**Hand-over after the visit: folding camera drone**

The customer is a consumer brand that sells flying toys and has them made under contract. They want a foldable camera quadcopter for first-time pilots aged 14 and over, who film at home and on calm days outdoors. Volume is 200,000 a year.

What they need:

- **Carrying:** folds by hand, without tools, into a bag compartment of 150 x 140 x 75 mm. The arms must stay put, open and folded.
- **Flying size:** no more than 310 mm wide and 310 mm long, blades turning.
- **Mass:** 110 g ready to fly.
- **Flight:** 10 minutes per charge. The label is already settled: 3.7 V, 17 W in hover.
- **Camera:** 720p picture to a phone, aimed from level to straight down by remote control. The craft must hold its place over a floor without satellite signals.
- **Obstacles:** senses them in front, behind and on both sides.
- **Landing:** beginners drop it. Their test is a flat fall from half a metre, counted as 30 N at one front landing point for a few milliseconds.
- **Safety:** the motors stop within a second when a blade is blocked. Users never handle a bare cell.
- **Battery:** changed without tools, and charged outside the craft from a 5 V micro USB cable.
- **Guards:** the brand sells clip-on blade guards, 8 g for a set of four. We need a place for them to hold.
- **Surroundings:** dry, 0 to 40 °C, some dust and grass.
- **Look:** light above, dark below, with two white headlights so the pilot can tell front from back.

They aim for 20 US dollars at the factory gate, craft and battery together, without controller or packaging. They would rather give up features than pass that figure. Processes and suppliers are ours to propose.

## Design

## What the numbers ask for

Ten minutes at 17 W is 2.8 Wh. A 3.7 V, 1,050 mAh cell holds 3.9 Wh, so a flight uses about three quarters of it. That cell weighs 20.5 g, the largest single mass on board.

At 110 g the craft needs 1.08 N of lift; the pieces chosen below come to about 126 g, or 1.24 N. For that mass I estimate that a 105 mm rotor hovers near 8,000 rpm and takes 2.7 mN m in front.

The worst structural case is the landing. A leg near the rotor stands 73 mm from the arm's hinge, so 30 N gives 30 x 73 = 2,190 N mm there.

## Folding four arms into one bag

The open craft is 276 x 225 mm over the discs, so the arms must fold.

| Layout | Result |
|---|---|
| All arms at one height, front ones back, rear ones forward | Hinges are 62 mm apart along the body and each arm is about 80 mm long: they collide |
| Rear arms fold straight back | About 187 mm long; the bag takes 150 |
| **Two tiers: rear arms low, front arms high** | The folded arms pass over each other |

I take two tiers. The rear arms' undersides lie 11 mm above the floor, the front arms' 30.5 mm. Between a folded rear arm's top and the front arm above it are 8.3 mm, where the rear blades lie. The rear arms fold first, because the front legs would swing into them if they were still open.

Only the front arms have legs. The tail stands on two feet under the body.

## Turning a 105 mm rotor cheaply

| Drive | Verdict |
|---|---|
| Brushless motor, direct | Needs a three-phase controller per motor; works against the 20 dollars |
| Brushed 8.5 x 20 mm motor, direct | 3.7 V at 55,000 rpm means 0.64 mN m/A, so hover takes 2.7 / 0.64 = 4.2 A from a 2 A motor |
| Same motor upright, geared | The 20 mm can is longer than the 13.6 mm pod is high; every pod grows by at least 6.4 mm |
| **Same motor lying in the arm, crown gear 4:1** | 1.4 A x 0.64 x 4 = 3.6 mN m before losses, for 2.7 needed |

A 9-tooth nylon pinion drives a 36-tooth acetal crown gear of module 0.3. The 1.5 mm steel shaft runs in two bronze bushes 9.2 mm apart, centre to centre. A flange on the shaft carries the lift to the upper bush and also sets the gear's height.

The motor sits in two narrow ribs, with 0.45 mm of air on each side between them. Rotor wash enters through six slots above and leaves through six below.

Two polypropylene blades per rotor swing on posts, so they give way when they hit something and lie back for packing. Their edges are 0.7 mm lands or thicker, which fill in the mould.

## A hinge that carries landings and leads

The fold axes are vertical, so lift does not try to fold an arm. In flight the catch mainly resists the rotor's reaction, 4.5 mN m at most. An acetal leaf clicks into a cam at each end of the 105° travel and holds an estimated 45 mN m new, about 29 after creep.

Each arm is trapped between upper shell and lower body: a 6 mm trunnion above, a 7.2 mm cam below. On the front arms their bearing lengths are 9.3 mm apart, so the landing puts 2,190 / 9.3 = 235 N sideways on each. A 1 mm strut across the shell braces the two front bearings against each other, and ribs tie them to the front screw bosses.

The trunnion is hollow. Its 3.8 mm bore passes the motor's plug, 3.4 mm over its corners, and the leads then twist on the axis instead of bending.

## Aiming the camera

The servo is 15 mm long along its axis, and beside the head only 8 mm are free up to a cheek's inner rim. It therefore sits behind and drives the head through a parallel link with 5 mm cranks. The range is 5° up to 90° down. A foam washer on one trunnion damps the link's play. There is no stabilisation, to save cost and mass.

## Seeing floor and obstacles

A downward optical-flow camera reports motion counts to hold position. In the roof pod, four infrared emitters look out to the four sides and one receiver looks up. The pod is opaque, and a well shuts the receiver off from direct light.

## Battery cartridge

Cell, protection board and charger share a case 70 mm long, 14 high and 26 wide in front, which slides in from the tail and latches in the belly. The bay's mould core needs 0.55° of draft, so the case widens with it and keeps 0.12 mm of side clearance over its whole length. Peak draw is 9 A; the cell's 15 C rating allows 15 x 1.05 = 15.8 A.

## Pieces and how they are made

At 200,000 a year, moulds pay for every plastic piece, and the two-tone look comes from moulded-in colour.

| Pieces | Material | Process and what it asks |
|---|---|---|
| Shell, body, nose, arms, covers, cheeks, camera parts, pod, battery case, button | ABS | Injection moulding; walls mostly 0.95 to 1.2 mm, drafted |
| Crown gear, tilt link, detent leaf | Acetal | Injection moulding; low friction, springy |
| Pinion, hub, hub cap | PA6 | Injection moulding |
| Blades, two hands | PP | Injection moulding |
| Headlight lenses | PC | Injection moulding |
| Rotor shaft | Stainless 304 | Cold heading, then knurling |
| Battery contacts | Brass, gilded | Stamping |
| Pads, tilt washer | Foam | Die cutting |
| Six boards | FR4 | Etched and reflowed |

Bought: motors, bushes, servo, cameras, cell, thermistor, connectors, switch, antenna, infrared parts and 41 thread-forming screws.

## Leads that must not be mixed up

The servo, lamp and pod plugs have 3, 5 and 6 ways and the video plug 4, so these four leads cannot change places. The motor plugs are all alike. Plus is on pin 1 of each, so a swapped lead answers the wrong channel but does not reverse its motor. The final test has to catch it.

## Building and servicing

1. Build the arms: bushes, motor, gear and shaft, then the cover with four screws.
2. Fit detent leaves, downward camera, servo, camera head and cheeks in the lower body, then the boards and the nose.
3. Set the arms' cams into the body's pockets and press their leads into forks, so that the shell cannot pinch them.
4. Plug in, lower the shell and drive four screws from below.
5. Snap in the power button, then add hubs, blades, pod and battery.

Blades change with two screws per rotor. An arm comes out once the shell is off.

## Check against the brief

- **Folded size: met.** About 124 x 123 x 64 mm with the blades laid back loosely.
- **Open size: met,** 276 mm wide and 225 mm long.
- **Mass: missed.** The pieces add up to about 126 g. Lift is estimated at 1.5 times that weight at 3.7 V, 1.35 when holding level. Thinner walls would weaken a shell that already yields too early, so before release the buyer must say whether 126 g will do, or which features should go to save 16 g.
- **10 minutes, 17 W: to be tested.** The motors take 1.2 to 1.4 A each but are switched on for less than 80% of the time, so the estimate from the cell is 4.3 A x 3.7 V = 16 W in hover.
- **Camera aim: met,** 95° of travel. **720p: to be tested;** I expect 12 frames a second.
- **Position hold, four-way sensing: to be tested.**
- **30 N on one front leg: missed by estimate.** The shell starts to yield near 24 N at a rear screw boss. In a real fall the leg gives and the belly touches first, at about 10 N on one leg. Drop tests decide. Before release the shell must be strengthened at its rear screw bosses to bear 1.5 times as much, 1.5 x 24 = 36 N, because the 24 N is an estimate, and its stress worked out again. The model doesn't have this strengthening yet.
- **Arms stay put: met by estimate in flight,** 29 mN m against 4.5. Folded, an arm of about 10 g pulls with some 6 mN m when the craft lies on its side; jolts in a bag are to be tested. Play of 0.2 mm in each bearing lets a blade tip rock by a few millimetres at rest.
- **Blocked blade: to be tested.** The processor reads each motor's current and should cut all four after 0.2 s.
- **Battery: met.** Closed cartridge, micro USB, pulled out at about 12 N by estimate. Charging at 0.3 A takes roughly 4 hours.
- **Guards: place provided,** a 3.4 mm notch at each pod's tip. That the brand's clips fit it isn't shown; we need their drawing to settle the notch's size. Flight with them is to be tested.
- **Surroundings: to be tested.** The vents are open, and the protection board's heat at full throttle must be measured.
- **Look: met for body and arms,** grey over black with two white headlights. The arm covers are moulded in the body's black, because in the shell's grey the arms would be light underneath too. **Missed for the roof pod,** which is dark. Its cover must be moulded in the shell's grey, if a sample of that grey stops the emitters' infrared; the model still has it dark.
- **20 dollars: not costed.** Brushed motors, moulded gears and the unstabilised camera serve it. Before release every piece and the assembly must be priced; if the sum passes 20 dollars, the buyer must choose which features go.

One more weak spot: the centre of mass lies about 6 mm ahead of the rotors' centre, so the front pair carries 55% and reaches its limit first. The lift of 1.35 times the weight when holding level allows for this.

design.py (build123d, millimetres) builds the pieces and their assembly, and ends with product, the parts list, where each made piece names the folder of its shop programs. Its other words: bodies: what moves as one, the first standing still; joins: how the copies of a body hold; joints: a tree, each at 0 in the pose drawn; stops: copies that meet at the end of a range; loops: pins that close a linkage; couples: gears, screws, belts and cables; followers: pushed along until they touch; cables: drawn only; order: each copy with the way it comes from, and how far; show: about six seconds of the product at work; bends: pressed aside as the other moves; limbs: a latch, tab or flap that bends as part of its piece; yearly: how many are made in a year; spec: the ratings, loads, sizes and flows of such a product; drives: what moves each axis; tools: tool points with their payload; balances: it walks, flies, swims or balances. Part 1 of 3:

FILE: design.py
"""K9 Pro folding camera quadcopter. X is to its left, Y to its tail, Z up from the floor."""
import math
from collections import namedtuple
from functools import cache

from build123d import *


# Mouldings and thread-forming screws
WALL, DRAFT, PLAY, TIGHT = 0.95, 0.6, 0.2, 0.04
SMALL_PILOT, SMALL_CLEAR, SMALL_BOSS = 1.1, 1.6, 3.2
BIG_PILOT, BIG_CLEAR, BIG_BOSS = 1.35, 1.9, 3.6
SCREW_HEADS = {1.4: (2.7, 1.16), 1.7: (3.2, 1.41)}
PCB = 0.8

# Lower body
BELLY, FLANK, FRONT, TAIL = 9.8, 15.05, -52.8, 41
SEAM, SHOULDER_SEAM, FRONT_WALL_TOP = 34, 39.2, 31
SEAM_LINE = [(-21, SHOULDER_SEAM), (-18, SEAM), (11.2, SEAM)]
FLOOR, DECK, ROOM_HALF, EAR_T = 11, 29.3, 13.35, 1.1
BAY_FRONT, BAY_DRAFT, BAY_HEADROOM = -22.1, 0.55, 1.75
DECK_WINDOWS, BAY_WINDOW = [(1.8, 12, -6.5, 7), (1.8, 12, 9, 21.3), (1.8, 12, -16.2, -12.2), (1.8, 5.4, 23, 38)], (-10, 10, 12.3, 25.3)  # they save weight
BELLY_RECESS = (11, -20, 19, 0.24)  # half width, from, to, and depth at its tail; it follows the bay's draft
TIER_FLOOR, TIER_HALF, TIER_END, TIER_EAVE, TIER_STEP = 28.5, 25, -44.2, 31.2, -21.5
SIDE_VENTS, SIDE_VENT_WIDTH, SIDE_VENT_TOP = (-41.4, -36.2), 2.6, 20  # they run out at the belly
FRONT_SCREW, FRONT_SCREW_SEAT, REAR_SCREW = (21.5, -48), 37.6, (8.6, 33)
FOOT_X, FOOT_Y, FOOT_T = 12.4, (31, 38.5), 2.2  # landing feet
LATCH_HALF, LATCH_ROOT, LATCH_WINDOW, LATCH_WINDOW_HALF = 8, 23.4, (34, 38.4), 3.2
LEAD_FORKS, LEAD_SLOT = ((14.55, -44, 43), (13.1, 29.4, 34.4)), 1.35  # x, y, top; they hold the motor leads while the shell goes on
BULKHEAD_Y, BULKHEAD_ARCH, BULKHEAD_TOP, NOSE_SCREW = -57, 38, 45.5, (6.8, 42)

# Upper shell: y, crown height, roof edge x z, panel line x z, its step, shoulder edge x z
SHELL_ROWS = [
    (-59.5, 50.0, 14.5, 50.9, 20.8, 49.7, 0.1, 25.2, 45.6),
    (-56, 50.4, 14.5, 51.2, 21.1, 49.8, 0.1, 25.3, 46.0),
    (-51, 50.8, 14.5, 51.4, 21.6, 49.5, 0.45, 25.3, 46.5),
    (-41, 51.2, 14.5, 51.2, 21.6, 48.3, 0.45, 25.3, 45.0),
    (-31, 51.3, 14.0, 50.7, 21.3, 47.2, 0.45, 25.2, 43.4),
    (-25.5, 51.2, 12.6, 50.5, 18.5, 47.2, 0.45, 22.3, 43.5),
    (-20, 51.0, 11.2, 50.4, 15.0, 47.5, 0.45, 17.4, 44.6),
    (-15, 50.8, 10.5, 50.3, 13.2, 47.7, 0.45, 15.3, 45.0),
    (-9, 50.2, 10.3, 49.7, 13.0, 47.1, 0.45, 15.0, 44.3),
    (10, 47.6, 10.2, 47.1, 12.9, 44.2, 0.45, 15.0, 41.2),
    (28, 44.7, 10.2, 44.2, 12.8, 41.3, 0.45, 15.0, 38.2),
    (44, 41.0, 10.2, 40.5, 12.8, 37.8, 0.45, 15.0, 34.8),
]
SKIRT = 25.85  # its rear edge holds the battery's tail down
TAIL_LINE = [(42.5, 20), (42.3, 31.2, 2), (35.2, 43.6), (30, 60)]
EYE, EYE_D = Location((19.6, -52.2, 49.7), (3, 17, 0)), 6.4
BRACKET_ENDS, BRACKET_SLOPE = ((16.4, 14.6), (17, 39.6)), [(13, 35.8), (29, 22.2)]
FIN_SLOPE, FIN_FACE = [(11.5, 41), (17.5, 34.6), (29, 21.7)], [(30.6, 21), (34.2, 42)]
LOUVRE_X, LOUVRE_Y, LOUVRE_DEPTH = (15.9, 20.7), (20.4, 23, 27.6, 33.6), (0.3, 1.4)
STRIP_X = 16.35
STRUT_Y, STRUT_HALF, STRUT_T, RIB_FOOT = -32.3, 17.6, 1, SHOULDER_SEAM + 0.1  # the rib that braces the front hinges against each other
HINGE_TIE = ((-47, 2), (-36.4, 1))  # y and thickness at each end of the rib from a front screw's boss to its hinge
SEAM_PAD = (13.3, 15.5, 7.5, 14)  # it backs the corner where the seam steps down
BUTTON_Y, BUTTON_D, BUTTON_TOP = -12, 6.2, 50.4
BUTTON_SEAT, BUTTON_PLAY, BUTTON_TRAVEL, BUTTON_LEG, BUTTON_BARB = 43.5, 0.35, 0.25, 2.6, 0.3

# Nose
NOSE_SEAM, LAMP, LAMP_FRONT, LAMP_R, LENS_D, LENS_SEAT = -59.6, (18.6, 40.5), -73, 6.95, 12, 2.2
BARREL_ROOT = (7.15, 7.7, 8.6, 9.5, 10.9, 9.7, 8.2, 7.6, 7.4, 7.3, 7.3, 7.2)  # radii at the seam, every 30 degrees from outboard
BROW = [(NOSE_SEAM, 38.6), (NOSE_SEAM, 50.1), (-63.3, 48.3, 5), (-66.3, 45, 1), (-66, 38.9, 0.8)]
STATUS_Z = 42.3

# Arms, each about its rotor axis with X outward; rows: x, y of the middle, top
Arm = namedtuple("Arm", "hinge level heading fold rows underside")
FRONT_ARM = Arm((21, -33), 30.5, -22, 1, ((-3, 0, 11.2), (-28, 0, 11.4), (-46, 0, 11.8), (-51, 0.6, 10.8), (-57, 1.6, 8.4), (-66.6, 3.3, 8.4)), ((-29, 0), (-50, 2.2)))
REAR_ARM = Arm((21.2, 29.2), 11, 22, -1, ((-3, 0, 11.2), (-28, 0, 11.2), (-44, 0, 10.9), (-53, -0.1, 9.9), (-58, -0.6, 9.5), (-70.6, -3.3, 9.5)), ((-36.5, 0), (-42.5, 3.3)))
ARM_HALF, MOTOR_HALF, ARM_EDGE, ARM_DRAFT, ARM_BLEND, KNUCKLE_R, FOLD = 5.4, 5.8, 1.7, 1.5, 2, 5.7, 105
DOME_R, DOME_TOP, LUG_X, LUG_R, LUG_TOP, GUARD_FLOOR = 9.3, 13.6, 5.3, 7.3, 5.8, 4.2
VENT_X, VENT_PITCH, VENT_Y, VENT = -11.8, 5.2, 1.9, (3.9, 1.2)
OUTLET_Y, OUTLET = 2.7, (4.1, 1.8)  # the cooling air's way out
COVER_SCREW, COVER_BOSS_TOP, COVER_T = (-8.8, 6.4), 7.4, 1.05
TIP_SCREW, ROOT_SCREW = 10.7, 12.5  # from the rotor axis and from the hinge
LIP_R, PLUG_R, LEAD_CLIP = DOME_R - WALL - 0.1, KNUCKLE_R - WALL - 0.1, (-42, 2.95, 6.8)  # the cover's fits in pod and knuckle, and the clip of the leads
LEG_X, LEG_ROOT, LEG_TIP, LEG_CORE = 6.2, (5.6, 12.4), (3.2, 6.6), 24

# Hinges
TRUNNION_D, TRUNNION_H, WIRE_HOLE, KNUCKLE_ROOF = 6, 2.6, 3.8, 1.6
SLIT_WIDTH, FRONT_SLIT, REAR_SLIT = 2.2, 238, 180  # the front slit lies across the line in which a landing loads the bearing
CAM_R, CAM_H, CAM_CORE, LEDGE_R = 3.6, 3, 4.4, 6.4
NOTCH, PRELOAD, BUMP_R = 0.36, 0.32, 0.7
LEDGE_CORE = [(-2.4, 4.8, 0.6), (2.6, 4.8, 0.7), (-2.4, 10.7, 0.7)]
OPEN_STOP, FOLDED_STOP, STOP_H = (5, 8.5), (9.4, 11.6), 3  # from and to, along the arm from its hinge
LEAF_LENGTH, LEAF_SPAN, LEAF_T, LEAF_END_T, LEAF_H, LEAF_X = 19, 17, 1.5, 0.9, 2.8, -3.85
LEAF_LAND, LEAF_TIP_T = 0.2, 0.8  # the slot grips each end only on this land, and the thinner tip rocks in it

# Rotor drive: the motor lies under the arm's vents, as the low pod has no room for it upright
MOTOR_D, MOTOR_LENGTH, MOTOR_SHAFT, MOTOR_X, MOTOR_Z = 8.5, 20, 1, -7, 5.6
CRADLES = (-8.6, -25.4)
MODULE, PINION_TEETH, GEAR_TEETH, SHIFT, BACKLASH = 0.3, 9, 36, 0.2, 0.04
PINION_WIDTH, PINION_GAP = 2.1, 0.3
CROWN_TIP, CROWN_ROOT, CROWN_TOOTH = 1.22, 1.83, ((5.2, 0.28, 0.56), (6.2, 0.16, 0.9))  # below the motor axis; radius, tip and root width
SHAFT_D, SHAFT_FOOT, SHAFT_TOP, SPIGOT_D, SHAFT_FLANGE = 1.5, 0.6, 17.3, 1.3, (2.6, 0.5)
BUSH_D, BUSH_LENGTH, BUSH_FLANGE, BUSH_BOSS = 3, 1.6, (3.8, 0.4), 5
UPPER_BUSH, GEAR_T, END_PLAY = 10.4, 0.8, 0.2
LIFT = 0.03  # the oil film between the shaft's flange and the upper bush, which takes the thrust
GEAR_FOOT, GEAR_HEAD = MOTOR_Z - CROWN_ROOT - GEAR_T, UPPER_BUSH - BUSH_FLANGE[1] - LIFT - SHAFT_FLANGE[1]
LOWER_BUSH = GEAR_FOOT + LIFT - END_PLAY - BUSH_FLANGE[1]  # at rest the gear sinks onto this bush, away from the pinion

# Rotors; blade rows: span, leading edge, trailing edge, pitch angle, thickness, edge land, camber
# Their diameter of 105 and their pitch are those that lift the craft
# The edges are blunt lands, so that the mould fills
HUB_D, HUB_Z, HUB_T, HUB_GAP, CAP_T, PIVOT_R, POST_D = 13, 14, 1.9, 1.4, 0.8, 4.2, 2.6
EYE_R, BLADE_T, BLADE_SWING = 2.35, 1.2, 92
BLADE_ROWS = [
    (4.8, EYE_R, EYE_R, 0, BLADE_T, BLADE_T, 0), (6.9, 3.5, 3.9, 0, BLADE_T, BLADE_T, 0), (9.5, 4.3, 6.2, 18, 1.15, 0.8, 0.3),
    (12, 4.6, 6.7, 24, 1.1, 0.75, 0.5), (18.5, 4.3, 6.3, 23, 1.05, 0.7, 0.5), (27, 3.7, 5.6, 19.5, 1.0, 0.7, 0.45),
    (37, 3.1, 4.7, 17, 0.95, 0.7, 0.35), (46.5, 2.4, 3.8, 15, 0.9, 0.7, 0.3), (48.3, 1.8, 2.8, 14.5, 0.85, 0.7, 0.2),
]
BLADE_HEADING = 38

# Camera head, about its tilt axis
TILT_Y, TILT_Z, TILT_POSE, TILT_RANGE = -65, 23.5, -5, 95
HEAD_HALF, HEAD_FRONT, HEAD_TOP, HEAD_BOTTOM, HEAD_R = 9, -8.6, 9.2, -7.6, 8.2
HEAD_WINDOW, LENS_Z, BEZEL_T = (13, 12.6), 0.8, 1.2
CHIN, CHIN_ENDS, CHIN_BOSS, CHIN_BOSS_R = (-7.5, -1.5, -11.5), (-2.6, 14), (4.4, -4.4), 4.8
HOOD = ((10.4, 7.8, -1.3), (5.4, 4.4, 0))  # width, height and middle over the lens, at its mouth and at its floor
HEAD_WALL, JOURNAL_D, JOURNAL_END, HEAD_SCREW, HEAD_DOWEL = 1.2, 3.6, 13.7, (1.1, 3.7), (2.1, -2.5)
CHEEK_X, CHEEK_R, CHEEK_EDGE, CHEEK_NICK, DRUM_STEPS = (17, 23.3), 7.3, 2, 160, ((6.8, 14.8), (6.2, 12.9), (5.6, 10.8))
CHEEK_SCREW, CHEEK_KEY_Z = (19.6, 20), 16.2
JOURNAL_PLAY, WASHER = 0.12, (10, 3.8, 2.5)  # the foam washer's outside, bore and free thickness; it holds the head against the link's play
CRANK, CRANK_ANGLE, LINK_X, LINK_T, PEG_D, PEG_H = 5, 43, -9.3, 1.2, 1.6, 2
SERVO_Y, SERVO_X, SERVO_BOX, SERVO_HALF = -46, (-6.7, 8.3), (-4, 12), 4.1
MODULE_SIZE, DOWN_CAMERA_Y = 8, -39

# Obstacle sensor pod, about the middle of its split; rows: y, half width, above, below
POD_Y, POD_Z, POD_SIDE_PORT, PORT_D = -35, 56.8, 1.5, 2.7
POD_ROWS = [(-14.5, 10.9, 5.2, 5.3), (6, 11.1, 6.8, 5.3), (15, 8.6, 5.2, 5.0)]
POD_WALL, POD_BOARD_TOP, POD_SCREWS, POD_PLUG_Y = 1, -1.9, ((5.2, -9), (-5.4, 8.6)), -5.6
POD_LEGS, POD_LEG, POD_LEG_T, POD_BARB = ((-10.5, -1), (5, 1)), (4, 6), 1.05, 0.3  # each snap leg's outer face and the way it looks; width and length
WELL = (-3.5, 3.5, -3.1, 6.6)  # it shuts the receiver off from the emitters
RECEIVER_TOP, RECEIVER_ROW, LEAD_PITCH = 5.05, 5.4, 2.54
POD_SOCKET = (8.4, 2.4, 4.3)  # 4-way 2.0 mm pin socket

# Battery, about the middle of its front lower edge
BATTERY, BATTERY_Y, BATTERY_Z, BATTERY_SPLIT = (26.2, 70, 14), -22, 11.65, 9
CLIP_NOTCHES, CLIP_BAR, CLIP_GAP, LABEL = ((5, 13), (48, 56)), 10.6, 1.1, (8, 15, 45)
CONTACT_X, CONTACT_Y, USB_AT, CHARGE_LAMP = (-7.1, -4.1), 2.8, (5.5, 4), (5.5, 8.6)
CELL, CELL_Y, PACK_BOARD_Z, CASE_FLOOR, LID_WALL, CLIP_BARB = (22, 50, 10), 18.2, 6.4, WALL, 1.1, 0.35
THERMISTOR_AT, THERMISTOR_D = (6.5, 20.8), 1.2
CONTACT_T, CONTACT_W, CONTACT_H, CONTACT_TAIL = 0.5, 3, 11.2, (1.2, 2)

# Boards and their connectors
FLIGHT_Z, FLIGHT_OUTLINE = 32.2, (-12.5, 12.5, -27.8, 27.5)
FLIGHT_HOLES = [(x, y) for y in (-9.5, 24.3) for x in (9.5, -9.5)]
MOTOR_SOCKETS = [(x, y) for y in (-15, 15.6) for x in (9.7, -9.7)]
LINK_SOCKET, LAMP_SOCKET, POD_LEAD_SOCKET, SERVO_SOCKET = (8.3, -25.2), (-0.2, -25.2), (2.75, -20.8), (-8.1, -25.2)
ANTENNA_PAD, SWITCH_H = (-10.4, 9), 3.8  # C&K PTS647 tactile switch
VIDEO_Z, VIDEO_OUTLINE, VIDEO_HOLES, VIDEO_SOCKET = 28.2, (-12.5, 12.5, -51.2, -25.8), [(9.8, -28.3), (-9.8, -28.3)], (10.35, -47)
FRONT_RIBBON, DOWN_RIBBON, COAX_SOCKET = (0, -47.5), (0, -29.5), (-9.6, -33.6)
LAMP_OUTLINE, LAMP_WIRE_Y, LAMP_WIRE_PITCH = (-22, 22, -2.6, 4.8), 3.5, 1.6
PROTECTION_OUTLINE, CHARGE_OUTLINE, PACK_RIBS = (-11, 0.1, 1.3, 16.3), (0.2, 11, 1.3, 16.3), (7.6, 15)
CELL_TABS, CHARGE_IN, CHARGE_OUT = [(-8.9, 13.6), (-6.1, 13.6)], [(-9.9, 5), (-1.2, 4.2)], [(2.7, 12.6), (4.9, 12.6)]  # plus, minus
THERMISTOR_PADS = [(5.6, 14.9), (7.4, 14.9)]
# Molex PicoBlade: ways, pitch, length, width, height. Each lead has its own number of ways, so that no two plugs can change places
CONNECTORS = {"signal": (4, 1.25, 6.75, 3.2, 4.2), "servo": (3, 1.25, 5.5, 3.2, 4.2), "lamp": (5, 1.25, 8, 3.2, 4.2), "pod": (6, 1.25, 9.25, 3.2, 4.2)}
MOTOR_SOCKET, MOTOR_PLUG, MOTOR_PITCH = (4.2, 4.5, 1.5), (3.2, 3.6, 1.15), 1.2  # Molex Pico-EZmate, without tails under the board; the plug passes the trunnion's bore
ANTENNA = (3, 20, 38)

CUT, KEEP = Mode.SUBTRACT, Mode.INTERSECT


# ---------------------------------------------------------------- sketches and features

def tan(degrees):
    return math.tan(math.radians(degrees))


def polar(r, degrees, centre=(0, 0)):
    return centre[0] + r * math.cos(math.radians(degrees)), centre[1] + r * math.sin(math.radians(degrees))


def rect(u0, u1, v0, v1, r=0):
    return [(u0, v0, r), (u1, v0, r), (u1, v1, r), (u0, v1, r)]


def centred(w, h, at=(0, 0), r=0):
    return rect(at[0] - w / 2, at[0] + w / 2, at[1] - h / 2, at[1] + h / 2, r)


def flipped(points):
    return [(-p[0], *p[1:]) for p in reversed(points)]


def corners(points):
    """Each corner of an outline of (u, v) or (u, v, radius), with the directions of the sides that meet there."""
    spots = [Vector(p[0], p[1]) for p in points]
    for k, p in enumerate(spots):
        yield p, (p - spots[k - 1]).normalized(), (spots[(k + 1) % len(spots)] - p).normalized(), points[k][2] if len(points[k]) > 2 else 0


def inset(points, d):
    """The outline moved inward by d, its radii following."""
    sense = math.copysign(1, sum(p[0] * q[1] - p[1] * q[0] for p, q in zip(points, [*points[1:], points[0]])))
    out = []
    for p, a, b, r in corners(points):
        q = p + Vector(-a.Y - b.Y, a.X + b.X) * (sense * d / (1 + a.dot(b)))
        out.append((q.X, q.Y, r and max(r - d * math.copysign(1, sense * a.cross(b).Z), 0.2)))
    return out


def spot(axis, u, v, w):
    return {"x": Vector(w, u, v), "y": Vector(u, w, v), "z": Vector(u, v, w)}[axis]


def contour(points, w, axis="z", blend=False):
    """A closed outline across an axis at w. Corners are rounded by their radius, or with blend eased over that length."""
    ends = []
    for p, a, b, r in corners(points):
        turn = math.acos(max(-1, min(1, a.dot(b))))
        back = r if blend else r * math.tan(turn / 2)
        middle = p if blend or not r else p + (b - a).normalized() * (r / math.cos(turn / 2) - r)
        ends.append([spot(axis, q.X, q.Y, w) for q in (p - a * back, middle, p + b * back)])
    edges = []
    for (a, m, b), following in zip(ends, [*ends[1:], ends[0]]):
        if a != b:
            edges.append(Edge.make_bezier(a, m, b) if blend else Edge.make_three_point_arc(a, m, b))
        edges.append(Edge.make_line(b, following[0]))
    return Wire(edges)


def prism(points, w0, w1, draft=0, axis="z"):
    """An outline at w0 extruded to w1; it narrows by the draft, or widens if that is negative."""
    if not draft:
        return Solid.extrude(Face(contour(points, w0, axis)), spot(axis, 0, 0, w1 - w0))
    return Solid.make_loft([contour(points, w0, axis), contour(inset(points, abs(w1 - w0) * tan(draft)), w1, axis)], ruled=True)


def post(at, w0, w1, d, draft=0, axis="z"):
    """A round of diameter d at w0 that runs to w1, narrowing by the draft."""
    base = Plane(spot(axis, *at, w0), z_dir=spot(axis, 0, 0, w1 - w0))
    height = abs(w1 - w0)
    return Solid.make_cone(d / 2, d / 2 - height * tan(draft), height, base) if draft else Solid.make_cylinder(d / 2, height, base)


def spun(profile, at=(0, 0), axis="z"):
    """A profile of (radius, w) revolved about an axis through at."""
    frame = Plane(spot(axis, *at, 0), z_dir=spot(axis, 0, 0, 1))
    return Solid.revolve(Face(contour(profile, 0, "y")), 360, Axis.Z).moved(frame.location)


def pilot(at, mouth, bottom, d, axis="z", draft=DRAFT):
    """A cored hole with a lead-in at its mouth; only a deep one is drafted."""
    way, r = math.copysign(1, bottom - mouth), d / 2
    taper = abs(bottom - mouth) * tan(draft) * (abs(bottom - mouth) > 3.3)
    return spun([(0, mouth), (r + 0.2, mouth), (r, mouth + 0.3 * way), (r - taper, bottom), (0, bottom)], at, axis)


def sector(profile, a0, a1):
    """A profile of (radius, z) revolved between two angles."""
    return Solid.revolve(Face(contour(profile, 0, "y")), abs(a1 - a0), Axis.Z).rotate(Axis.Z, min(a0, a1))


def both(*shapes):
    """Features of the left side, and their mirror images on the right."""
    return [*shapes, *(s.mirror(Plane.YZ) for s in shapes)]


def eased(rows, count):
    """Rows at even steps, on curves through the given ones that never overshoot."""
    rates = [[(v - u) / (b[0] - a[0]) for u, v in zip(a, b)] for a, b in zip(rows, rows[1:])]
    slopes = [rates[0], *([2 * p * q / (p + q) if p * q > 0 else 0 for p, q in zip(a, b)] for a, b in zip(rates, rates[1:])), rates[-1]]
    for i in range(count):
        s = rows[0][0] + (rows[-1][0] - rows[0][0]) * i / (count - 1)
        k = max(j for j in range(len(rows) - 1) if j == 0 or rows[j][0] <= s)
        h = rows[k + 1][0] - rows[k][0]
        t = (s - rows[k][0]) / h
        yield [(1 + 2 * t) * (1 - t) ** 2 * a + t * (1 - t) ** 2 * h * p + t * t * (3 - 2 * t) * b + t * t * (t - 1) * h * q
               for a, b, p, q in zip(rows[k], rows[k + 1], slopes[k], slopes[k + 1])]


def ledge_plan(arm, ahead, behind):
    """The plan of a bracket that runs from two points near the flank round an arm's hinge."""
    turns = []
    for p, side in ((ahead, 1), (behind, -1)):
        dx, dy = p[0] - arm.hinge[0], p[1] - arm.hinge[1]
        turns.append(math.degrees(math.atan2(dy, dx) + side * math.acos(LEDGE_R / math.hypot(dx, dy))))
    tip = polar(LEDGE_R / math.cos(math.radians(turns[1] - turns[0]) / 2), sum(turns) / 2, arm.hinge)
    return [(14, ahead[1]), ahead, (*tip, LEDGE_R), behind, (14, behind[1])]


def root_bottom(arm):
    return arm.level + arm.underside[-1][1]


def root_side(arm, reach, folded):
    """Where the side of a left arm's root comes to stand, so far out from its hinge, when it is open or folded."""
    (x0, y0, _), (x1, y1, _) = arm.rows[-1], arm.rows[-2]
    side = (ARM_HALF - arm.underside[-1][1] * tan(ARM_DRAFT)) * (arm.fold if folded else -arm.fold)
    p = Vector(reach, reach * (y1 - y0) / (x1 - x0) + side).rotate(Axis.Z, arm.heading + arm.fold * FOLD * folded)
    return arm.hinge[0] + p.X, arm.hinge[1] + p.Y


def root_top(arm):
    return arm.level + arm.rows[-1][2] + 0.1


def front_face(z):
    return FRONT - (z - BELLY) * tan(DRAFT)


def ear_back(z):
    return FRONT + EAR_T + (z - BELLY) * tan(DRAFT)


def flank(z):
    return FLANK - (z - BELLY) * tan(DRAFT)


# ---------------------------------------------------------------- body

def battery_tunnel():
    """The bay that the battery slides into, with a guide rib under the deck and room for screw heads beside it."""
    half, bottom, top = BATTERY[0] / 2 + 0.12, BATTERY_Z - 0.1, BATTERY_Z + BATTERY[2] + PLAY
    split = BATTERY_Z + BATTERY_SPLIT
    side = [(half, bottom, 0.4), (half, split), (half - (top + BAY_HEADROOM - split) * tan(DRAFT), top + BAY_HEADROOM, 0.4), (1.15, top + BAY_HEADROOM), (1.15, top)]
    return prism(side + flipped(side), BAY_FRONT, TAIL + 0.5, -BAY_DRAFT, "y") + prism(rect(*BAY_WINDOW, 1.5), BAY_FRONT + 0.1, BAY_FRONT - 1.5, 1, "y")


def body_room(grown=0):
    """The front compartment and the room over the deck."""
    half, front, back = ROOM_HALF + grown, FRONT + 1.2 - grown, BAY_FRONT - 1.3 + grown
    lean = 40 * tan(DRAFT)
    across = prism([(-half, FLOOR - grown), (half, FLOOR - grown), (half + lean, FLOOR + 40), (-half - lean, FLOOR + 40)], -60, 50, axis="y")
    along = [(front, FLOOR - 1), (back, FLOOR - 1), (back + 0.2, DECK - grown), (45, DECK - grown), (45, FLOOR + 39), (front - lean, FLOOR + 39)]
    return across & prism(along, -20, 20, axis="x")


def side_vents():
    return both(*(prism(rect(ROOM_HALF - 0.5, 17, y - SIDE_VENT_WIDTH / 2, y + SIDE_VENT_WIDTH / 2), BELLY - 1, SIDE_VENT_TOP, 1) for y in SIDE_VENTS))


def belly_recess():
    half, front, back, depth = BELLY_RECESS
    roof = [(front, BELLY - 1), (back, BELLY - 1), (back, BELLY + depth), (front, BELLY + depth + (back - front) * tan(BAY_DRAFT))]
    return prism(rect(-half, half, front, back, 2), BELLY - 1, BELLY + 1) & prism(roof, -half, half, axis="x")


def link_slot():
    return prism(rect(LINK_X - LINK_T - PEG_H - 2 * PLAY, LINK_X + 1.9, FRONT - 2, FRONT + 1.6), TILT_Z - CRANK - 2.2, 33, -DRAFT)


def ledge_cores(arm, grown=0):
    """The hollows under a ledge, before and behind its bearing."""
    (x, y), top = arm.hinge, root_bottom(arm) - PLAY - 1.2 + grown
    return [prism(inset([(x + u, y + way * v, r) for u, v, r in LEDGE_CORE], -grown), top, top - 4, -1) for way in (1, -1)]


def hinge_ledge(arm):
    """The ledge under a knuckle: the bearing of the cam, the seat of the detent leaf, and the two blocks that the arm's root stops against."""
    (x, y), level, front = arm.hinge, root_bottom(arm), arm is FRONT_ARM
    bottom, floor, rim, leaf, end = TIER_FLOOR if front else BELLY, level - CAM_H - 0.1, level - PLAY, x + LEAF_X, FRONT_SCREW[1] + 2.1 if front else TAIL - 0.2
    opened, folded = ([root_side(arm, reach, state) for reach in span] for state, span in enumerate((OPEN_STOP, FOLDED_STOP)))
    if front:  # the open stop is the end of the wall under the shoulder
        blocks = [([*opened, (TIER_HALF - 0.1, end - 0.4), (opened[0][0] - 0.4, end - 0.4)], SHOULDER_SEAM - 0.3), ([(14, folded[0][1]), *folded, (14, folded[1][1])], level + STOP_H)]
    else:
        ahead = BRACKET_ENDS[0]
        blocks = [([*opened, (opened[1][0] - 1.3, end), (leaf + 2.2, end)], level + STOP_H), ([(14, folded[0][1]), *folded, ahead, (14, ahead[1])], root_top(arm) - 0.1)]
    plan = ledge_plan(arm, *(opened[0], folded[1])[::arm.fold])[::arm.fold]
    with BuildPart() as ledge:
        add(prism([(14, end), (opened[0][0] + 0.6, end), (opened[0][0] + 0.6, opened[0][1] - arm.fold), *plan[1:]], bottom, rim, 1))
        add([prism(inset(block, (bottom - level) * tan(DRAFT)), bottom, top, DRAFT) for block, top in blocks])
        if not front:
            add(post((leaf - 0.8, folded[1][1] + 0.1), rim, root_top(arm), 1.9, -DRAFT), mode=CUT)
        add([pilot(arm.hinge, rim, floor, 2 * CAM_R + PLAY), prism(rect(leaf, x, y - 2.1, y + 2.1), floor, rim), *ledge_cores(arm)], mode=CUT)
        add(prism(rect(leaf - LEAF_END_T + TIGHT / 2, leaf - TIGHT / 2, y - LEAF_LENGTH / 2 - 0.1, y + LEAF_LENGTH / 2 + 0.1), floor, rim), mode=CUT)
        add(prism(rect(leaf - LEAF_T - NOTCH - PRELOAD - 0.1, leaf + 0.3, y - LEAF_SPAN / 2, y + LEAF_SPAN / 2), floor, rim), mode=CUT)
    return ledge.part


def lead_fork(x, y, top):
    return prism(centred(1.4, LEAD_SLOT + 2.4, (x, y)), DECK - 0.2, top, DRAFT) - prism(centred(3, LEAD_SLOT, (x, y)), top - 2.8, top)


def bulkhead_outline():
    side = [(14, BULKHEAD_ARCH), (18, TIER_EAVE), (TIER_HALF - 0.5, TIER_EAVE), (TIER_HALF - 0.7, SHOULDER_SEAM - 0.3), (22.8, SHOULDER_SEAM - 0.3), (21.5, BULKHEAD_TOP)]
    return side + flipped(side)


def make_lower_body():
    servo_floor, cradle_x = TILT_Z - SERVO_HALF, MODULE_SIZE / 2 + 0.05
    with BuildPart() as body:
        # Tub, with the ears that carry the cheeks and the shelves under the shoulders
        side = [(FLANK, BELLY, 1.2), (flank(SHOULDER_SEAM), SHOULDER_SEAM)]
        add(prism(side + flipped(side), FRONT - 1, TAIL, axis="y"))
        add(both(prism([(flank(TIER_FLOOR) - 0.22, BELLY - 1), (17, BELLY - 1), (17, TIER_FLOOR), (flank(TIER_FLOOR), TIER_FLOOR)], FRONT - 2, TIER_STEP, axis="y")), mode=CUT)
        add(prism([(FRONT - 2, FRONT_WALL_TOP), (-50.6, FRONT_WALL_TOP), (-50, SHOULDER_SEAM + 0.1), (-21.1, SHOULDER_SEAM + 0.1), *SEAM_LINE[1:], (SEAM_LINE[-1][0] + 0.1, DECK), (45, DECK), (45, 50), (FRONT - 2, 50)], -20, 20, axis="x"), mode=CUT)
        ear = prism([(14, 13), (22.3, 13, 1.5), (22.7, TIER_FLOOR + 0.5), (14, TIER_FLOOR + 0.5)], FRONT - 1, FRONT + 3, axis="y")
        add(both(ear & prism([(FRONT - 2, BELLY), (ear_back(BELLY), BELLY), (ear_back(30), 30), (FRONT - 2, 30)], 0, 30, axis="x")))
        add(both(prism(rect(14, TIER_HALF, FRONT - 1, TIER_END + 0.6), TIER_FLOOR, TIER_FLOOR + 1.3)))
        add(prism([(FRONT - 3, BELLY), (FRONT, BELLY), (front_face(32), 32), (FRONT - 3, 32)], -30, 30, axis="x"), mode=CUT)
        add(both(hinge_ledge(FRONT_ARM), hinge_ledge(REAR_ARM)))
        add([body_room(), battery_tunnel(), *both(*(prism(rect(*window, 1.5), DECK - 2.5, DECK + 1) for window in DECK_WINDOWS))], mode=CUT)
        add(both(*(lead_fork(*fork) for fork in LEAD_FORKS)))
        # Walls under the shoulders, and the bulkhead that carries the nose
        wall = prism([(TIER_HALF - 1.45, TIER_FLOOR + 1.3), (TIER_HALF, TIER_FLOOR + 1.3), (TIER_HALF - 0.12, SHOULDER_SEAM), (TIER_HALF - 1.33, SHOULDER_SEAM)], -61, -40, axis="y")
        add(both(wall & prism([(FRONT, TIER_FLOOR), (TIER_END, TIER_FLOOR), (TIER_END - 0.3, 40), (NOSE_SEAM + 0.25, 40), (NOSE_SEAM + 0.1, TIER_EAVE), (FRONT - 0.2, TIER_EAVE)], 0, 30, axis="x")))
        add(prism(bulkhead_outline(), BULKHEAD_Y - 1, BULKHEAD_Y + 2, axis="y") & prism(rect(-30, 30, BULKHEAD_Y - 0.11, BULKHEAD_Y + 1.31), TIER_EAVE, 47, DRAFT))
        for x, width, bottom in ((NOSE_SCREW[0], BIG_CLEAR, NOSE_SCREW[1] - 1), (-NOSE_SCREW[0], BIG_CLEAR, NOSE_SCREW[1] - 1), (0, 7, 39.4)):
            add(prism(centred(width, 5, (x, BULKHEAD_Y)), bottom, 47, -1), mode=CUT)
        add(both(prism(centred(BIG_CLEAR, 5, (CHEEK_SCREW[0], FRONT)), CHEEK_SCREW[1] + 1, 12, -DRAFT)), mode=CUT)
        add(both(prism(rect(CHEEK_SCREW[0], 25, FRONT - 1, FRONT + 3), CHEEK_KEY_Z + 1.05, 12)), mode=CUT)  # a cheek's key slides in here from the side
        # Screws to the upper shell
        add(both(post(FRONT_SCREW, TIER_FLOOR + 0.5, SHOULDER_SEAM, 6, DRAFT), post(REAR_SCREW, DECK - 0.2, DECK + 0.8, 6)))
        add(both(post(FRONT_SCREW, FRONT_SCREW_SEAT, TIER_FLOOR, 3.7, -DRAFT), post(FRONT_SCREW, 36, 40, BIG_CLEAR), pilot(FRONT_SCREW, SHOULDER_SEAM, SHOULDER_SEAM - 0.5, BIG_BOSS + 0.1)), mode=CUT)
        add(both(post(REAR_SCREW, BELLY - 1, BATTERY_Z, 4.6), post(REAR_SCREW, DECK - 2, DECK + 1, BIG_CLEAR), pilot(REAR_SCREW, DECK + 0.8, DECK, BIG_BOSS + 0.1)), mode=CUT)
        # Board bosses, a prop under the power switch, and the window that backs the battery contacts
        add(post((0, BUTTON_Y), FLIGHT_Z, DECK - 0.2, 2, -DRAFT))
        add([post(at, FLIGHT_Z, DECK - 0.2, SMALL_BOSS, -DRAFT) for at in FLIGHT_HOLES] + [post(at, VIDEO_Z, FLOOR - 0.2, SMALL_BOSS, -DRAFT) for at in VIDEO_HOLES])
        add([pilot(at, FLIGHT_Z, DECK - 2, SMALL_PILOT) for at in FLIGHT_HOLES] + [pilot(at, VIDEO_Z, VIDEO_Z - 5, SMALL_PILOT) for at in VIDEO_HOLES], mode=CUT)
        add(prism(centred(6, CONTACT_W + 0.3, (sum(CONTACT_X) / 2, BATTERY_Y + CONTACT_Y), 0.5), DECK - 2.5, DECK + 1), mode=CUT)
        # Cradle of the servo, with the pocket of the downward camera under it
        add(both(prism(rect(cradle_x, cradle_x + 1.35, FRONT + 0.8, SERVO_Y + SERVO_BOX[1] + 1.5), FLOOR - 0.2, servo_floor + 3, DRAFT)))
        add(both(prism(rect(cradle_x + 0.12, cradle_x + 1.23, FRONT + 0.8, SERVO_Y + SERVO_BOX[0] - 0.1), servo_floor + 2, VIDEO_Z)))  # they prop the video board under its ribbon socket
        add(prism(rect(-7, 7, SERVO_Y + SERVO_BOX[0], SERVO_Y + SERVO_BOX[1]), servo_floor, servo_floor + 4), mode=CUT)
        add(prism(rect(-7, 7, SERVO_Y - 2.4, DOWN_CAMERA_Y - cradle_x - 1.6), FLOOR, servo_floor, -DRAFT), mode=CUT)
        add([prism(centred(2 * cradle_x + 1, 1.4, (0, DOWN_CAMERA_Y + way * (cradle_x + 0.7))), FLOOR - 0.2, FLOOR + 3.6, DRAFT) for way in (1, -1)])
        add(post((0, DOWN_CAMERA_Y), FLOOR + 0.1, BELLY - 0.1, 4, -30), mode=CUT)
        add([link_slot(), *side_vents(), belly_recess()], mode=CUT)
        # Battery latch and feet
        add(both(prism(rect(LATCH_HALF, LATCH_HALF + 1.1, LATCH_ROOT, TAIL + 1), BELLY - 1, BATTERY_Z)), mode=CUT)
        add(prism(rect(-LATCH_WINDOW_HALF, LATCH_WINDOW_HALF, *LATCH_WINDOW), BELLY - 1, BATTERY_Z), mode=CUT)
        foot = prism([(FOOT_Y[0], BELLY + 0.3), (FOOT_Y[0] + 2, 0, 1), (FOOT_Y[1] - 1, 0, 1), (FOOT_Y[1], BELLY + 0.3)], 0, 20, axis="x")
        add(both(foot & prism(centred(FOOT_T, 20, (FOOT_X, FOOT_Y[0])), BELLY + 0.3, -1, 1)))
    return body.part


@cache
def shell_form(wall=0):
    """The upper shell's outer form, or what lies a wall's thickness inside it."""
    rows, sections = list(eased(SHELL_ROWS, 36)), []
    for k, (y, crown, x1, z1, x2, z2, step, x3, z3) in enumerate(rows):
        foot = (x3 + (z3 - SKIRT) * tan(1), SKIRT)
        if wall:
            a, b = rows[max(k - 1, 0)], rows[min(k + 1, len(rows) - 1)]
            extra = wall * (math.hypot(1, (b[7] - a[7]) / (b[0] - a[0])) - 1)
            side = inset([(0, crown), (x1, z1), (x2, z2 - step), (x3, z3), foot, (0, SKIRT)], wall)
            side = [(*side[1][:2], 1), (side[2][0] - extra / 2, side[2][1], 0.6), (side[3][0] - extra, side[3][1], 0.7), (side[4][0] - extra, SKIRT - 1)]
            y -= 0.3 * (k == 0)
        else:
            side = [(x1, z1, 1.5), (x2, z2), (x2 + 0.15, z2 - step - 0.05), (x3, z3, 1.3), foot]
        sections.append(contour([(0, crown - wall, 7), *side, *flipped(side)], y, "y", blend=True))
    return Solid.make_loft(sections) & prism(inset([(-70, 20), *TAIL_LINE, (-70, 60)], wall), -30, 30, axis="x")


def rear_bracket(wall=0):
    """The louvred bracket over the left rear hinge, the fin behind it and the strip before it."""
    bottom = root_top(REAR_ARM) + PLAY
    plan = inset(ledge_plan(REAR_ARM, *BRACKET_ENDS), wall)
    plan = [(12.5, plan[0][1]), *plan[1:-1], (12.5, plan[-1][1])]
    block = prism(plan, bottom - wall, 42, 1.5)
    under = lambda line: prism(inset([(5, 10), (32, 10), *line[::-1], (5, line[0][1])], wall), 0, 50, axis="y")
    behind = prism(inset([(FIN_FACE[0][0], 10), *FIN_FACE, (35.2, 42), (44, 27), (44, 10)], wall), 0, 40, axis="x")
    strip = [] if wall else [prism(rect(14.5, STRIP_X, SEAM_LINE[-1][0] - 0.3, BRACKET_ENDS[0][1] + 1), bottom, SEAM + 1, 1) & under(BRACKET_SLOPE)]
    return [block & under(BRACKET_SLOPE), block & under(FIN_SLOPE) & behind, *strip]


def louvres(grown=0):
    """The pocket in the left bracket, whose floor is three slats that sink toward the tail."""
    (x0, z0), (x1, z1) = BRACKET_SLOPE
    slats = [p for a, b in zip(LOUVRE_Y, LOUVRE_Y[1:]) for p in ((a + 0.1, -LOUVRE_DEPTH[0]), (b, -LOUVRE_DEPTH[1]))]
    outline = inset([(LOUVRE_Y[0], 6), *slats, (LOUVRE_Y[-1] + 0.2, 6)], -grown)
    ends = [(x, z0 + (x - x0) * (z1 - z0) / (x1 - x0) - 0.35 * grown) for x in (LOUVRE_X[0] - grown, LOUVRE_X[1] + grown)]
    return Solid.make_loft([contour([(y, z + level) for y, z, _ in outline], x, "x") for x, level in ends], ruled=True)


def eye_dish(grown=0):
    floor = -0.3 - grown
    return spun([(0, floor), (EYE_D / 2 + 0.2, floor), (EYE_D / 2 + 2.6, floor + 1.5), (0, floor + 1.5)]).moved(EYE)


def trunnion_socket(arm):
    """The bearing of an arm's hollow trunnion, slit for the motor leads."""
    z, r = root_top(arm) + PLAY, (TRUNNION_D + PLAY) / 2
    with BuildPart() as socket:
        add(spun([(r + 0.3, z), (r + 1.1, z), (r + 1.25, z + 14), (r - 0.13, z + 14), (r + 0.03, z + 0.3)], arm.hinge))
        add(prism(centred(4, SLIT_WIDTH, (r + 0.5, 0)), z - 1, z + 15, DRAFT).moved(Location((*arm.hinge, 0), (0, 0, FRONT_SLIT if arm is FRONT_ARM else REAR_SLIT))), mode=CUT)
    return socket.part


def leg_slot(y, way):
    """The room of one of the pod's snap legs, with space for it to bend into."""
    return rect(-POD_LEG[0] / 2 - 0.1, POD_LEG[0] / 2 + 0.1, *sorted((POD_Y + y + way * 0.05, POD_Y + y - way * (POD_LEG_T + POD_BARB + 0.15))))


def make_upper_shell():
    seat, strip = POD_Z - POD_ROWS[0][3], SEAM_LINE[-1][0]
    with BuildPart() as shell:
        add([shell_form(), *both(*rear_bracket())])
        add([shell_form(WALL), *both(*rear_bracket(WALL))], mode=CUT)
        # Seam to the lower body
        add(prism([(-62, SHOULDER_SEAM), *SEAM_LINE, (strip + 0.2, DECK - 0.3), (strip + 0.35, 15), (-62, 15)], -30, 30, axis="x"), mode=CUT)
        add(prism(rect(-FLANK - PLAY, FLANK + PLAY, strip - 1, TAIL + 0.1), DECK + 0.05, 15, -DRAFT), mode=CUT)
        # Hinge bearings, screw bosses, the ribs that brace them for a landing, and the collars of button, pod socket and pod legs
        add(both(*(feature & Solid.fuse(*rear_bracket(WALL / 2)) for feature in (trunnion_socket(REAR_ARM), louvres(WALL)))))
        strut = prism(centred(2 * STRUT_HALF, STRUT_T, (0, STRUT_Y)), RIB_FOOT, 53, -DRAFT)
        tie = prism([(FRONT_SCREW[0] + way * t / 2, y) for way in (1, -1) for y, t in HINGE_TIE[::way]], RIB_FOOT, 52, -DRAFT)
        inside = [*both(trunnion_socket(FRONT_ARM), post(FRONT_SCREW, SHOULDER_SEAM - 0.5, 52, BIG_BOSS, -DRAFT), post(REAR_SCREW, DECK, 46, BIG_BOSS, -DRAFT)),
                  strut, *both(tie, prism(rect(*SEAM_PAD), SEAM + 0.1, 48, -DRAFT), prism(centred(4, 1, (FRONT_SCREW[0] + 2, FRONT_SCREW[1])), RIB_FOOT, 52, -DRAFT)),
                  post((0, BUTTON_Y), BUTTON_SEAT, 52, BUTTON_D + PLAY + 2 * WALL, -1), *(prism(inset(leg_slot(*leg), -1), seat - POD_LEG[1], 53, -DRAFT) for leg in POD_LEGS),
                  prism(centred(POD_SOCKET[0] + 2, POD_SOCKET[1] + 2, (0, POD_Y + POD_PLUG_Y)), seat - 3, 53)]
        add([feature & shell_form(WALL / 2) for feature in inside])
        add(prism(rect(-5.6, 5.6, POD_Y - 13, POD_Y + 9, 2), seat - 1.1, seat))
        add(both(pilot(FRONT_SCREW, SHOULDER_SEAM - 0.5, 47.5, BIG_PILOT), pilot(REAR_SCREW, DECK, 42, BIG_PILOT)), mode=CUT)
        add(post((0, BUTTON_Y), BUTTON_SEAT - 0.1, 53, BUTTON_D + PLAY, -DRAFT), mode=CUT)
        add([prism(leg_slot(*leg), seat, seat - POD_LEG[1] - 0.1, -DRAFT) for leg in POD_LEGS], mode=CUT)
        add(prism(centred(POD_SOCKET[0] + TIGHT, POD_SOCKET[1] + TIGHT, (0, POD_Y + POD_PLUG_Y)), seat - 4, 53), mode=CUT)
        # Ringed eyes in shallow dishes on the shoulders
        r = EYE_D / 2
        backing = spun([(0, -1.35), (r + 0.5, -1.35), (r + 3.4, 0.5), (0, 0.5)]).moved(EYE) & shell_form(WALL / 2)
        eye = spun([(0, -0.8), (r + 0.3, -0.8), (r - 0.1, 0.3), (r - 0.6, 0.3), (r - 0.9, -0.05), (r - 1.3, 0.15), (r - 1.7, -0.15), (r - 2.1, 0.05), (r - 2.5, -0.2), (0, -0.05)])
        for feature, mode in ((backing, Mode.ADD), (eye_dish(), CUT), (eye.moved(EYE), Mode.ADD)):
            add(both(feature), mode=mode)
        add(both(louvres()), mode=CUT)
    return shell.part


def barrel(wall=0):
    """The left headlight barrel, from the seam to its round mouth."""
    def ring(y, share):
        spots = [polar(LAMP_R + (r - LAMP_R) * share - wall, 30 * k, LAMP) for k, r in enumerate(BARREL_ROOT)]
        return Wire([Edge.make_spline([(x, y, z) for x, z in spots], periodic=True, parameters=list(range(13)))])
    start, end = NOSE_SEAM + 0.2 * bool(wall), LAMP_FRONT + (LENS_SEAT + 1) * bool(wall)
    return Solid.make_loft([ring(start, 1), ring(end, (end - LAMP_FRONT) / (NOSE_SEAM - LAMP_FRONT))], ruled=True)


def brow(wall=0):
    outline = inset(BROW, wall)
    if wall:
        outline = [(NOSE_SEAM + 0.2, BROW[0][1] + wall), (NOSE_SEAM + 0.2, BROW[1][1] - wall), *outline[2:]]
    return prism(outline, -15 - wall, 15 + wall, axis="x")

def make_nose():
    board = BULKHEAD_Y - PCB - 0.04
    with BuildPart() as nose:
        add([brow(), *both(barrel())])
        fillet([e for e in nose.edges() if 8 < abs(e.center().X) < 15 and -67 < e.center().Y < NOSE_SEAM - 0.3 and e.center().Z > BROW[-1][1] - 0.2], 2.5)
        add([brow(WALL), *both(barrel(WALL))], mode=CUT)
        add(both(pilot(LAMP, LAMP_FRONT, LAMP_FRONT + LENS_SEAT, LENS_D, "y"), post(LAMP, LAMP_FRONT, LAMP_FRONT + 4, LENS_D - 1.6, axis="y")), mode=CUT)
        add(both(post(NOSE_SCREW, board, -65.5, BIG_BOSS, -DRAFT, "y"), prism(centred(3.2, 2.4, (NOSE_SCREW[0], NOSE_SCREW[1] - 1.6)), NOSE_SEAM, -65.3, -DRAFT, "y")))
        add(both(pilot(NOSE_SCREW, board, board - 6, BIG_PILOT, "y")), mode=CUT)
        add(post((0, STATUS_Z), -68, -64, 1.7, axis="y"), mode=CUT)
    return nose.part


def make_lens():
    r = LENS_D / 2 - 0.05
    rings = [(q - step, z) for q, top in ((5.3, 1.9), (4.2, 1.7), (3.1, 1.5)) for step, z in ((0, top), (0.3, top - 0.4))]
    with BuildPart() as lens:
        add(spun([(0, 0), (r - 0.3, 0), (r, 0.3), (r, 1.9), *rings, (2, 1.1), (1.1, 1.7, 2), (0, 1.7)]))
    return lens.part


def make_button():
    """About the face of its barbs. It snaps into the roof from above, stands on the switch, and lies flush so that a grip doesn't press it."""
    r, top, reach = BUTTON_D / 2, BUTTON_TOP - BUTTON_SEAT + BUTTON_PLAY, BUTTON_SEAT - BUTTON_PLAY - FLIGHT_Z - PCB - SWITCH_H
    lean, tip = top * tan(DRAFT), r + PLAY / 2 + BUTTON_BARB
    leg = [(r - lean - WALL, top - 0.6), (r - lean, top - 0.6), (r, 0), (tip, 0), (tip, -0.3), (r - 0.15, -1.4), (r - WALL + 0.02, -1.4)]
    with BuildPart() as button:
        add(spun([(0, -reach), (1, -reach), (1.13, top - 1.2), (r - lean, top - 1.2), (r - lean, top, 0.4), (0, top)]))
        add(spun(leg) & prism(centred(10, BUTTON_LEG), top, -2, DRAFT))
    return button.part


# ---------------------------------------------------------------- arms

def under(arm, height, reach=20):
    """All that lies below a height over the arm's underside."""
    line = [(reach, 0), *arm.underside, (-70 - reach, arm.underside[-1][1])]
    return prism([*((x, z + height) for x, z in line), (-70 - reach, -50), (reach, -50)], -reach, reach, axis="y")


@cache
def arm_form(arm, wall=0):
    """Beam, knuckle and gear pod of a left arm as one solid, or the room a wall inside it."""
    x, y, top = arm.rows[-1]
    low, sections = -1 - wall, []
    for row_x, middle, height in arm.rows:
        half = (MOTOR_HALF if row_x >= MOTOR_X - MOTOR_LENGTH - 1 else ARM_HALF) - wall
        foot, edge = half - low * tan(ARM_DRAFT), half - (height - wall) * tan(ARM_DRAFT)
        sections.append(contour([(middle - foot, low), (middle + foot, low), (middle + edge, height - wall, ARM_EDGE - wall), (middle - edge, height - wall, ARM_EDGE - wall)], row_x, "x"))
    def round_of(points, at):
        outline = inset([(-5, -5), *points, (-5, points[-1][1])], wall)[1:-1]
        return spun([(0, low), (outline[0][0], low), *outline[1:], (0, outline[-1][1])], at)
    with BuildPart() as form:
        add(Solid.make_loft(sections, ruled=True))
        add(round_of([(KNUCKLE_R + 0.1, -5), (KNUCKLE_R - 0.15, top + 0.1, 1.3)], (x, y)))
        add(round_of([(DOME_R + 0.05, -5), (DOME_R - 0.3, DOME_TOP - 2.3, 2.5), (5.6, DOME_TOP, 3)], (0, 0)))
        add(round_of([(LUG_R + 0.05, -5), (LUG_R - 0.2, LUG_TOP, 0.7)], (LUG_X, 0)))
        if not wall:
            fillet([e for e in form.edges().filter_by(GeomType.BSPLINE) if e.center().X < -6.5 and math.hypot(e.center().X, e.center().Y) < DOME_R + 0.3], ARM_BLEND)
    return form.part


def cover_screws(arm):
    """Where the screws of a left arm's cover bear: two beside the motor, one outboard of the leg, one at the root."""
    (x0, y0, _), (x1, y1, _) = arm.rows[-1], arm.rows[-2]
    return [(*COVER_SCREW, 0), (COVER_SCREW[0], -COVER_SCREW[1], 0), (TIP_SCREW, 0, 0), (x0 + ROOT_SCREW, round(y0 + (y1 - y0) * ROOT_SCREW / (x1 - x0), 1), arm.underside[-1][1])]


def guard_notch():
    return prism(rect(DOME_R + 0.1, 14, -1.7, 1.7), GUARD_FLOOR, 20)


def vents(size, row, z):
    """Two rows of three slots along the motor, upward from z."""
    return [prism(centred(*size, (VENT_X - k * VENT_PITCH, y), 0.4), z, z + 4) for k in range(3) for y in (row, -row)]


@cache
def left_arm(arm):
    x, y, top = arm.rows[-1]
    *sides, tip, root = cover_screws(arm)
    r, crest, can, room = TRUNNION_D / 2, top + 0.1 + TRUNNION_H, (MOTOR_D - TIGHT) / 2, arm_form(arm, WALL / 2)
    airway = [(1, MOTOR_Z + can), (1.1, 12), (can - 0.07, 12), (can + 0.03, 3), (can + 0.8, 1.5)]
    with BuildPart() as shell:
        add(arm_form(arm))
        add([spun([(0, -1), (1.75, -1), (1.6, COVER_BOSS_TOP, 1.3), (0, COVER_BOSS_TOP)], at[:2]) for at in sides])
        add(arm_form(arm, WALL), mode=CUT)
        # The motor is held by narrow ribs and a stop at each end, so that the rotor's wash passes all round it
        add([(prism(centred(WALL, 12, (rib, 0)), 1.6, 11.5, -DRAFT) & room) - prism(airway + flipped(airway), rib - 1, rib + 1, axis="x") for rib in CRADLES])
        add([prism(centred(WALL, 2.4, (stop, 0)), MOTOR_Z + 2.6, 13, -DRAFT) & room for stop in (MOTOR_X + 0.52, MOTOR_X - MOTOR_LENGTH - 0.52)])
        # Clip of the leads, thick roof under the trunnion, and the bosses of bush, tip screw and root screw
        clip_x, clip_y, clip_z = LEAD_CLIP
        add([prism(rect(clip_x - 1.5, clip_x + 1.5, clip_y - WALL, clip_y), clip_z, 13, -DRAFT) & room, post((x, y), top + 0.1 - KNUCKLE_ROOF, top, 2 * KNUCKLE_R) & room])
        add([post((0, 0), UPPER_BUSH, DOME_TOP - 0.5, BUSH_BOSS, -1), post(root[:2], root[2], DOME_TOP, SMALL_BOSS, -DRAFT) & room])
        add(prism(centred(4.4, 5, (TIP_SCREW, 0)), 0, LUG_TOP) & room)
        add([pilot((0, 0), UPPER_BUSH, UPPER_BUSH + BUSH_LENGTH + 0.2, BUSH_D - TIGHT), post((0, 0), UPPER_BUSH, DOME_TOP + 1, SHAFT_D + 1)], mode=CUT)
        add(under(arm, COVER_T), mode=CUT)
        add([pilot(at[:2], at[2] + COVER_T, at[2] + COVER_T + 4, SMALL_PILOT) for at in (*sides, tip, root)], mode=CUT)
        # Hollow trunnion, vents and the notch for a guard
        add(spun([(0, top - 0.5), (r, top - 0.5), (r, crest - 0.3), (r - 0.3, crest), (0, crest)], (x, y)))
        add(post((x, y), top - 2, crest + 1, WIRE_HOLE, -DRAFT), mode=CUT)
        add([*vents(VENT, VENT_Y, MOTOR_Z + can), guard_notch()], mode=CUT)
    return shell.part


def oval(size, z):
    return Wire.make_ellipse(size[1] / 2, size[0] / 2, Plane((LEG_X, 0, z), x_dir=(0, 1, 0), z_dir=(0, 0, 1)))


def leg_core(wall):
    end = [a + (b - a) * LEG_CORE / FRONT_ARM.level - 2 * wall for a, b in zip(LEG_ROOT, LEG_TIP)]
    return Solid.make_loft([oval([v - 2 * wall for v in LEG_ROOT], COVER_T + 0.1), oval(end, wall - LEG_CORE - COVER_T)], ruled=True)


@cache
def left_cover(arm):
    hinge, root = arm.rows[-1][:2], arm.underside[-1][1]
    screws = cover_screws(arm)
    leaf = 180 - arm.heading
    with BuildPart() as cover:
        add([arm_form(arm), *(post(at[:2], -1, 2, 3.46) for at in screws[:2])])
        add(under(arm, COVER_T), mode=KEEP)
        add(under(arm, 0), mode=CUT)
        add(vents(OUTLET, OUTLET_Y, -1), mode=CUT)
        # Lips that fit the pod without play, so that the two bushes stand in line; a plug that passes the cam's load into the knuckle
        lip = [(LIP_R - 1.1, 0.5), (LIP_R, 0.5), (LIP_R, COVER_T + 1), (LIP_R - 0.2, COVER_T + 1.5), (LIP_R - 1.1, COVER_T + 1.5)]
        add([sector(lip, way * 55, way * 140) for way in (1, -1)])
        add(spun([(0, root + 0.5), (PLUG_R, root + 0.5), (PLUG_R, root + COVER_T + 0.6), (PLUG_R - 0.3, root + COVER_T + 0.9), (0, root + COVER_T + 0.9)], hinge))
        # Pads that clamp the motor, and the bush's boss; it is open below, where a press backs the shaft while the hub goes on
        add([prism(centred(WALL, 2.4, (rib, 0)), 0.5, MOTOR_Z - (MOTOR_D - TIGHT) / 2) for rib in CRADLES])
        add(post((0, 0), 0.5, LOWER_BUSH, BUSH_BOSS))
        add(pilot((0, 0), LOWER_BUSH, 0, BUSH_D - TIGHT), mode=CUT)
        # The cam, which is the lower journal, with its two detent notches
        add(spun([(CAM_CORE / 2, root + 0.5), (CAM_CORE / 2, root - CAM_H), (CAM_R - 0.3, root - CAM_H), (CAM_R, root - CAM_H + 0.3), (CAM_R, root + 0.5)], hinge))
        add([post(polar(CAM_R - NOTCH + BUMP_R, leaf - arm.fold * turn, hinge), root - CAM_H, root, 2 * BUMP_R) for turn in (0, FOLD)], mode=CUT)
        add([post(at[:2], at[2] - 0.5, at[2] + COVER_T + 0.5, SMALL_CLEAR) for at in screws], mode=CUT)
        if arm is FRONT_ARM:
            toe = 0.8 - arm.level
            add(Solid.make_loft([oval(LEG_ROOT, 0), oval(LEG_TIP, toe), oval([v - 1.2 for v in LEG_TIP], -arm.level)], ruled=True))
            add(leg_core(COVER_T), mode=CUT)
    return cover.part


def make_front_left_arm():
    return left_arm(FRONT_ARM)


def make_front_right_arm():
    return mirror(left_arm(FRONT_ARM), Plane.XZ)


def make_rear_left_arm():
    return left_arm(REAR_ARM)


def make_rear_right_arm():
    return mirror(left_arm(REAR_ARM), Plane.XZ)


def make_front_left_cover():
    return left_cover(FRONT_ARM)


def make_front_right_cover():
    return mirror(left_cover(FRONT_ARM), Plane.XZ)


def make_rear_left_cover():
    return left_cover(REAR_ARM)


def make_rear_right_cover():
    return mirror(left_cover(REAR_ARM), Plane.XZ)


def make_detent_leaf():
    """About the hinge axis, unbent. It is thickest where it bends most; the bump presses into the cam's notch with 3.7 N and holds about 45 mN m."""
    tip = NOTCH + PRELOAD - CAM_R
    side = [(LEAF_X - LEAF_END_T, LEAF_SPAN / 2), (LEAF_X - LEAF_END_T, LEAF_LENGTH / 2), (LEAF_X - LEAF_END_T + LEAF_TIP_T, LEAF_LENGTH / 2), (LEAF_X, LEAF_SPAN / 2 + LEAF_LAND)]
    with BuildPart() as leaf:
        with BuildSketch():
            Polygon((LEAF_X - LEAF_T, 0), *((x, -y) for x, y in side), *side[::-1], align=None)
            SlotCenterPoint(((LEAF_X + tip - BUMP_R) / 2, 0), (tip - BUMP_R, 0), 2 * BUMP_R)
        extrude(amount=LEAF_H)
        add(prism([(tip + 0.1, LEAF_H - 0.8), (tip + 0.1, LEAF_H + 0.1), (tip - 0.6, LEAF_H + 0.1)], -1, 1, axis="y"), mode=CUT)  # lead-in for the cam
    return leaf.part


# ---------------------------------------------------------------- rotor drives

def make_motor():
    with BuildPart() as can:
        Cylinder(MOTOR_D / 2, MOTOR_LENGTH, align=(Align.CENTER, Align.CENTER, Align.MAX))
        chamfer(can.edges().filter_by(GeomType.CIRCLE), 0.3)
        Hole(MOTOR_SHAFT / 2 + 0.02, MOTOR_LENGTH - 1)
    return can.part


def make_motor_shaft():
    with BuildPart() as shaft:
        add(post((0, 0), 1.05 - MOTOR_LENGTH, PINION_GAP + PINION_WIDTH, MOTOR_SHAFT))  # the pinion is pressed flush with its end
    return shaft.part


def make_pinion():
    pitch = MODULE * PINION_TEETH / 2
    base, tip, root = pitch * math.cos(math.radians(20)), pitch + MODULE * (0.9 + SHIFT), pitch - MODULE * (1.25 - SHIFT)
    involute = lambda r: math.degrees(math.tan(a := math.acos(min(base / r, 1))) - a)
    half = lambda r: math.degrees((MODULE * (math.pi / 2 + 2 * SHIFT * tan(20)) - BACKLASH) / (2 * pitch)) + involute(pitch) - involute(r)
    radii = [base + (tip - base) * k / 3 for k in range(4)]
    with BuildPart() as pinion:
        with BuildSketch():
            with BuildLine():
                for k in range(PINION_TEETH):
                    middle, step = 360 * k / PINION_TEETH, 360 / PINION_TEETH
                    rise, fall = ([polar(r, middle + way * half(r)) for r in radii] for way in (-1, 1))
                    Line(polar(root, middle - half(root)), rise[0])
                    Spline(rise)
                    Line(rise[-1], fall[-1])
                    Spline(fall)
                    Polyline(fall[0], polar(root, middle + half(root)), polar(root, middle + step - half(root)))
            make_face()
        extrude(amount=PINION_WIDTH)
        add(pilot((0, 0), 0, PINION_WIDTH, MOTOR_SHAFT - TIGHT), mode=CUT)
    return pinion.part
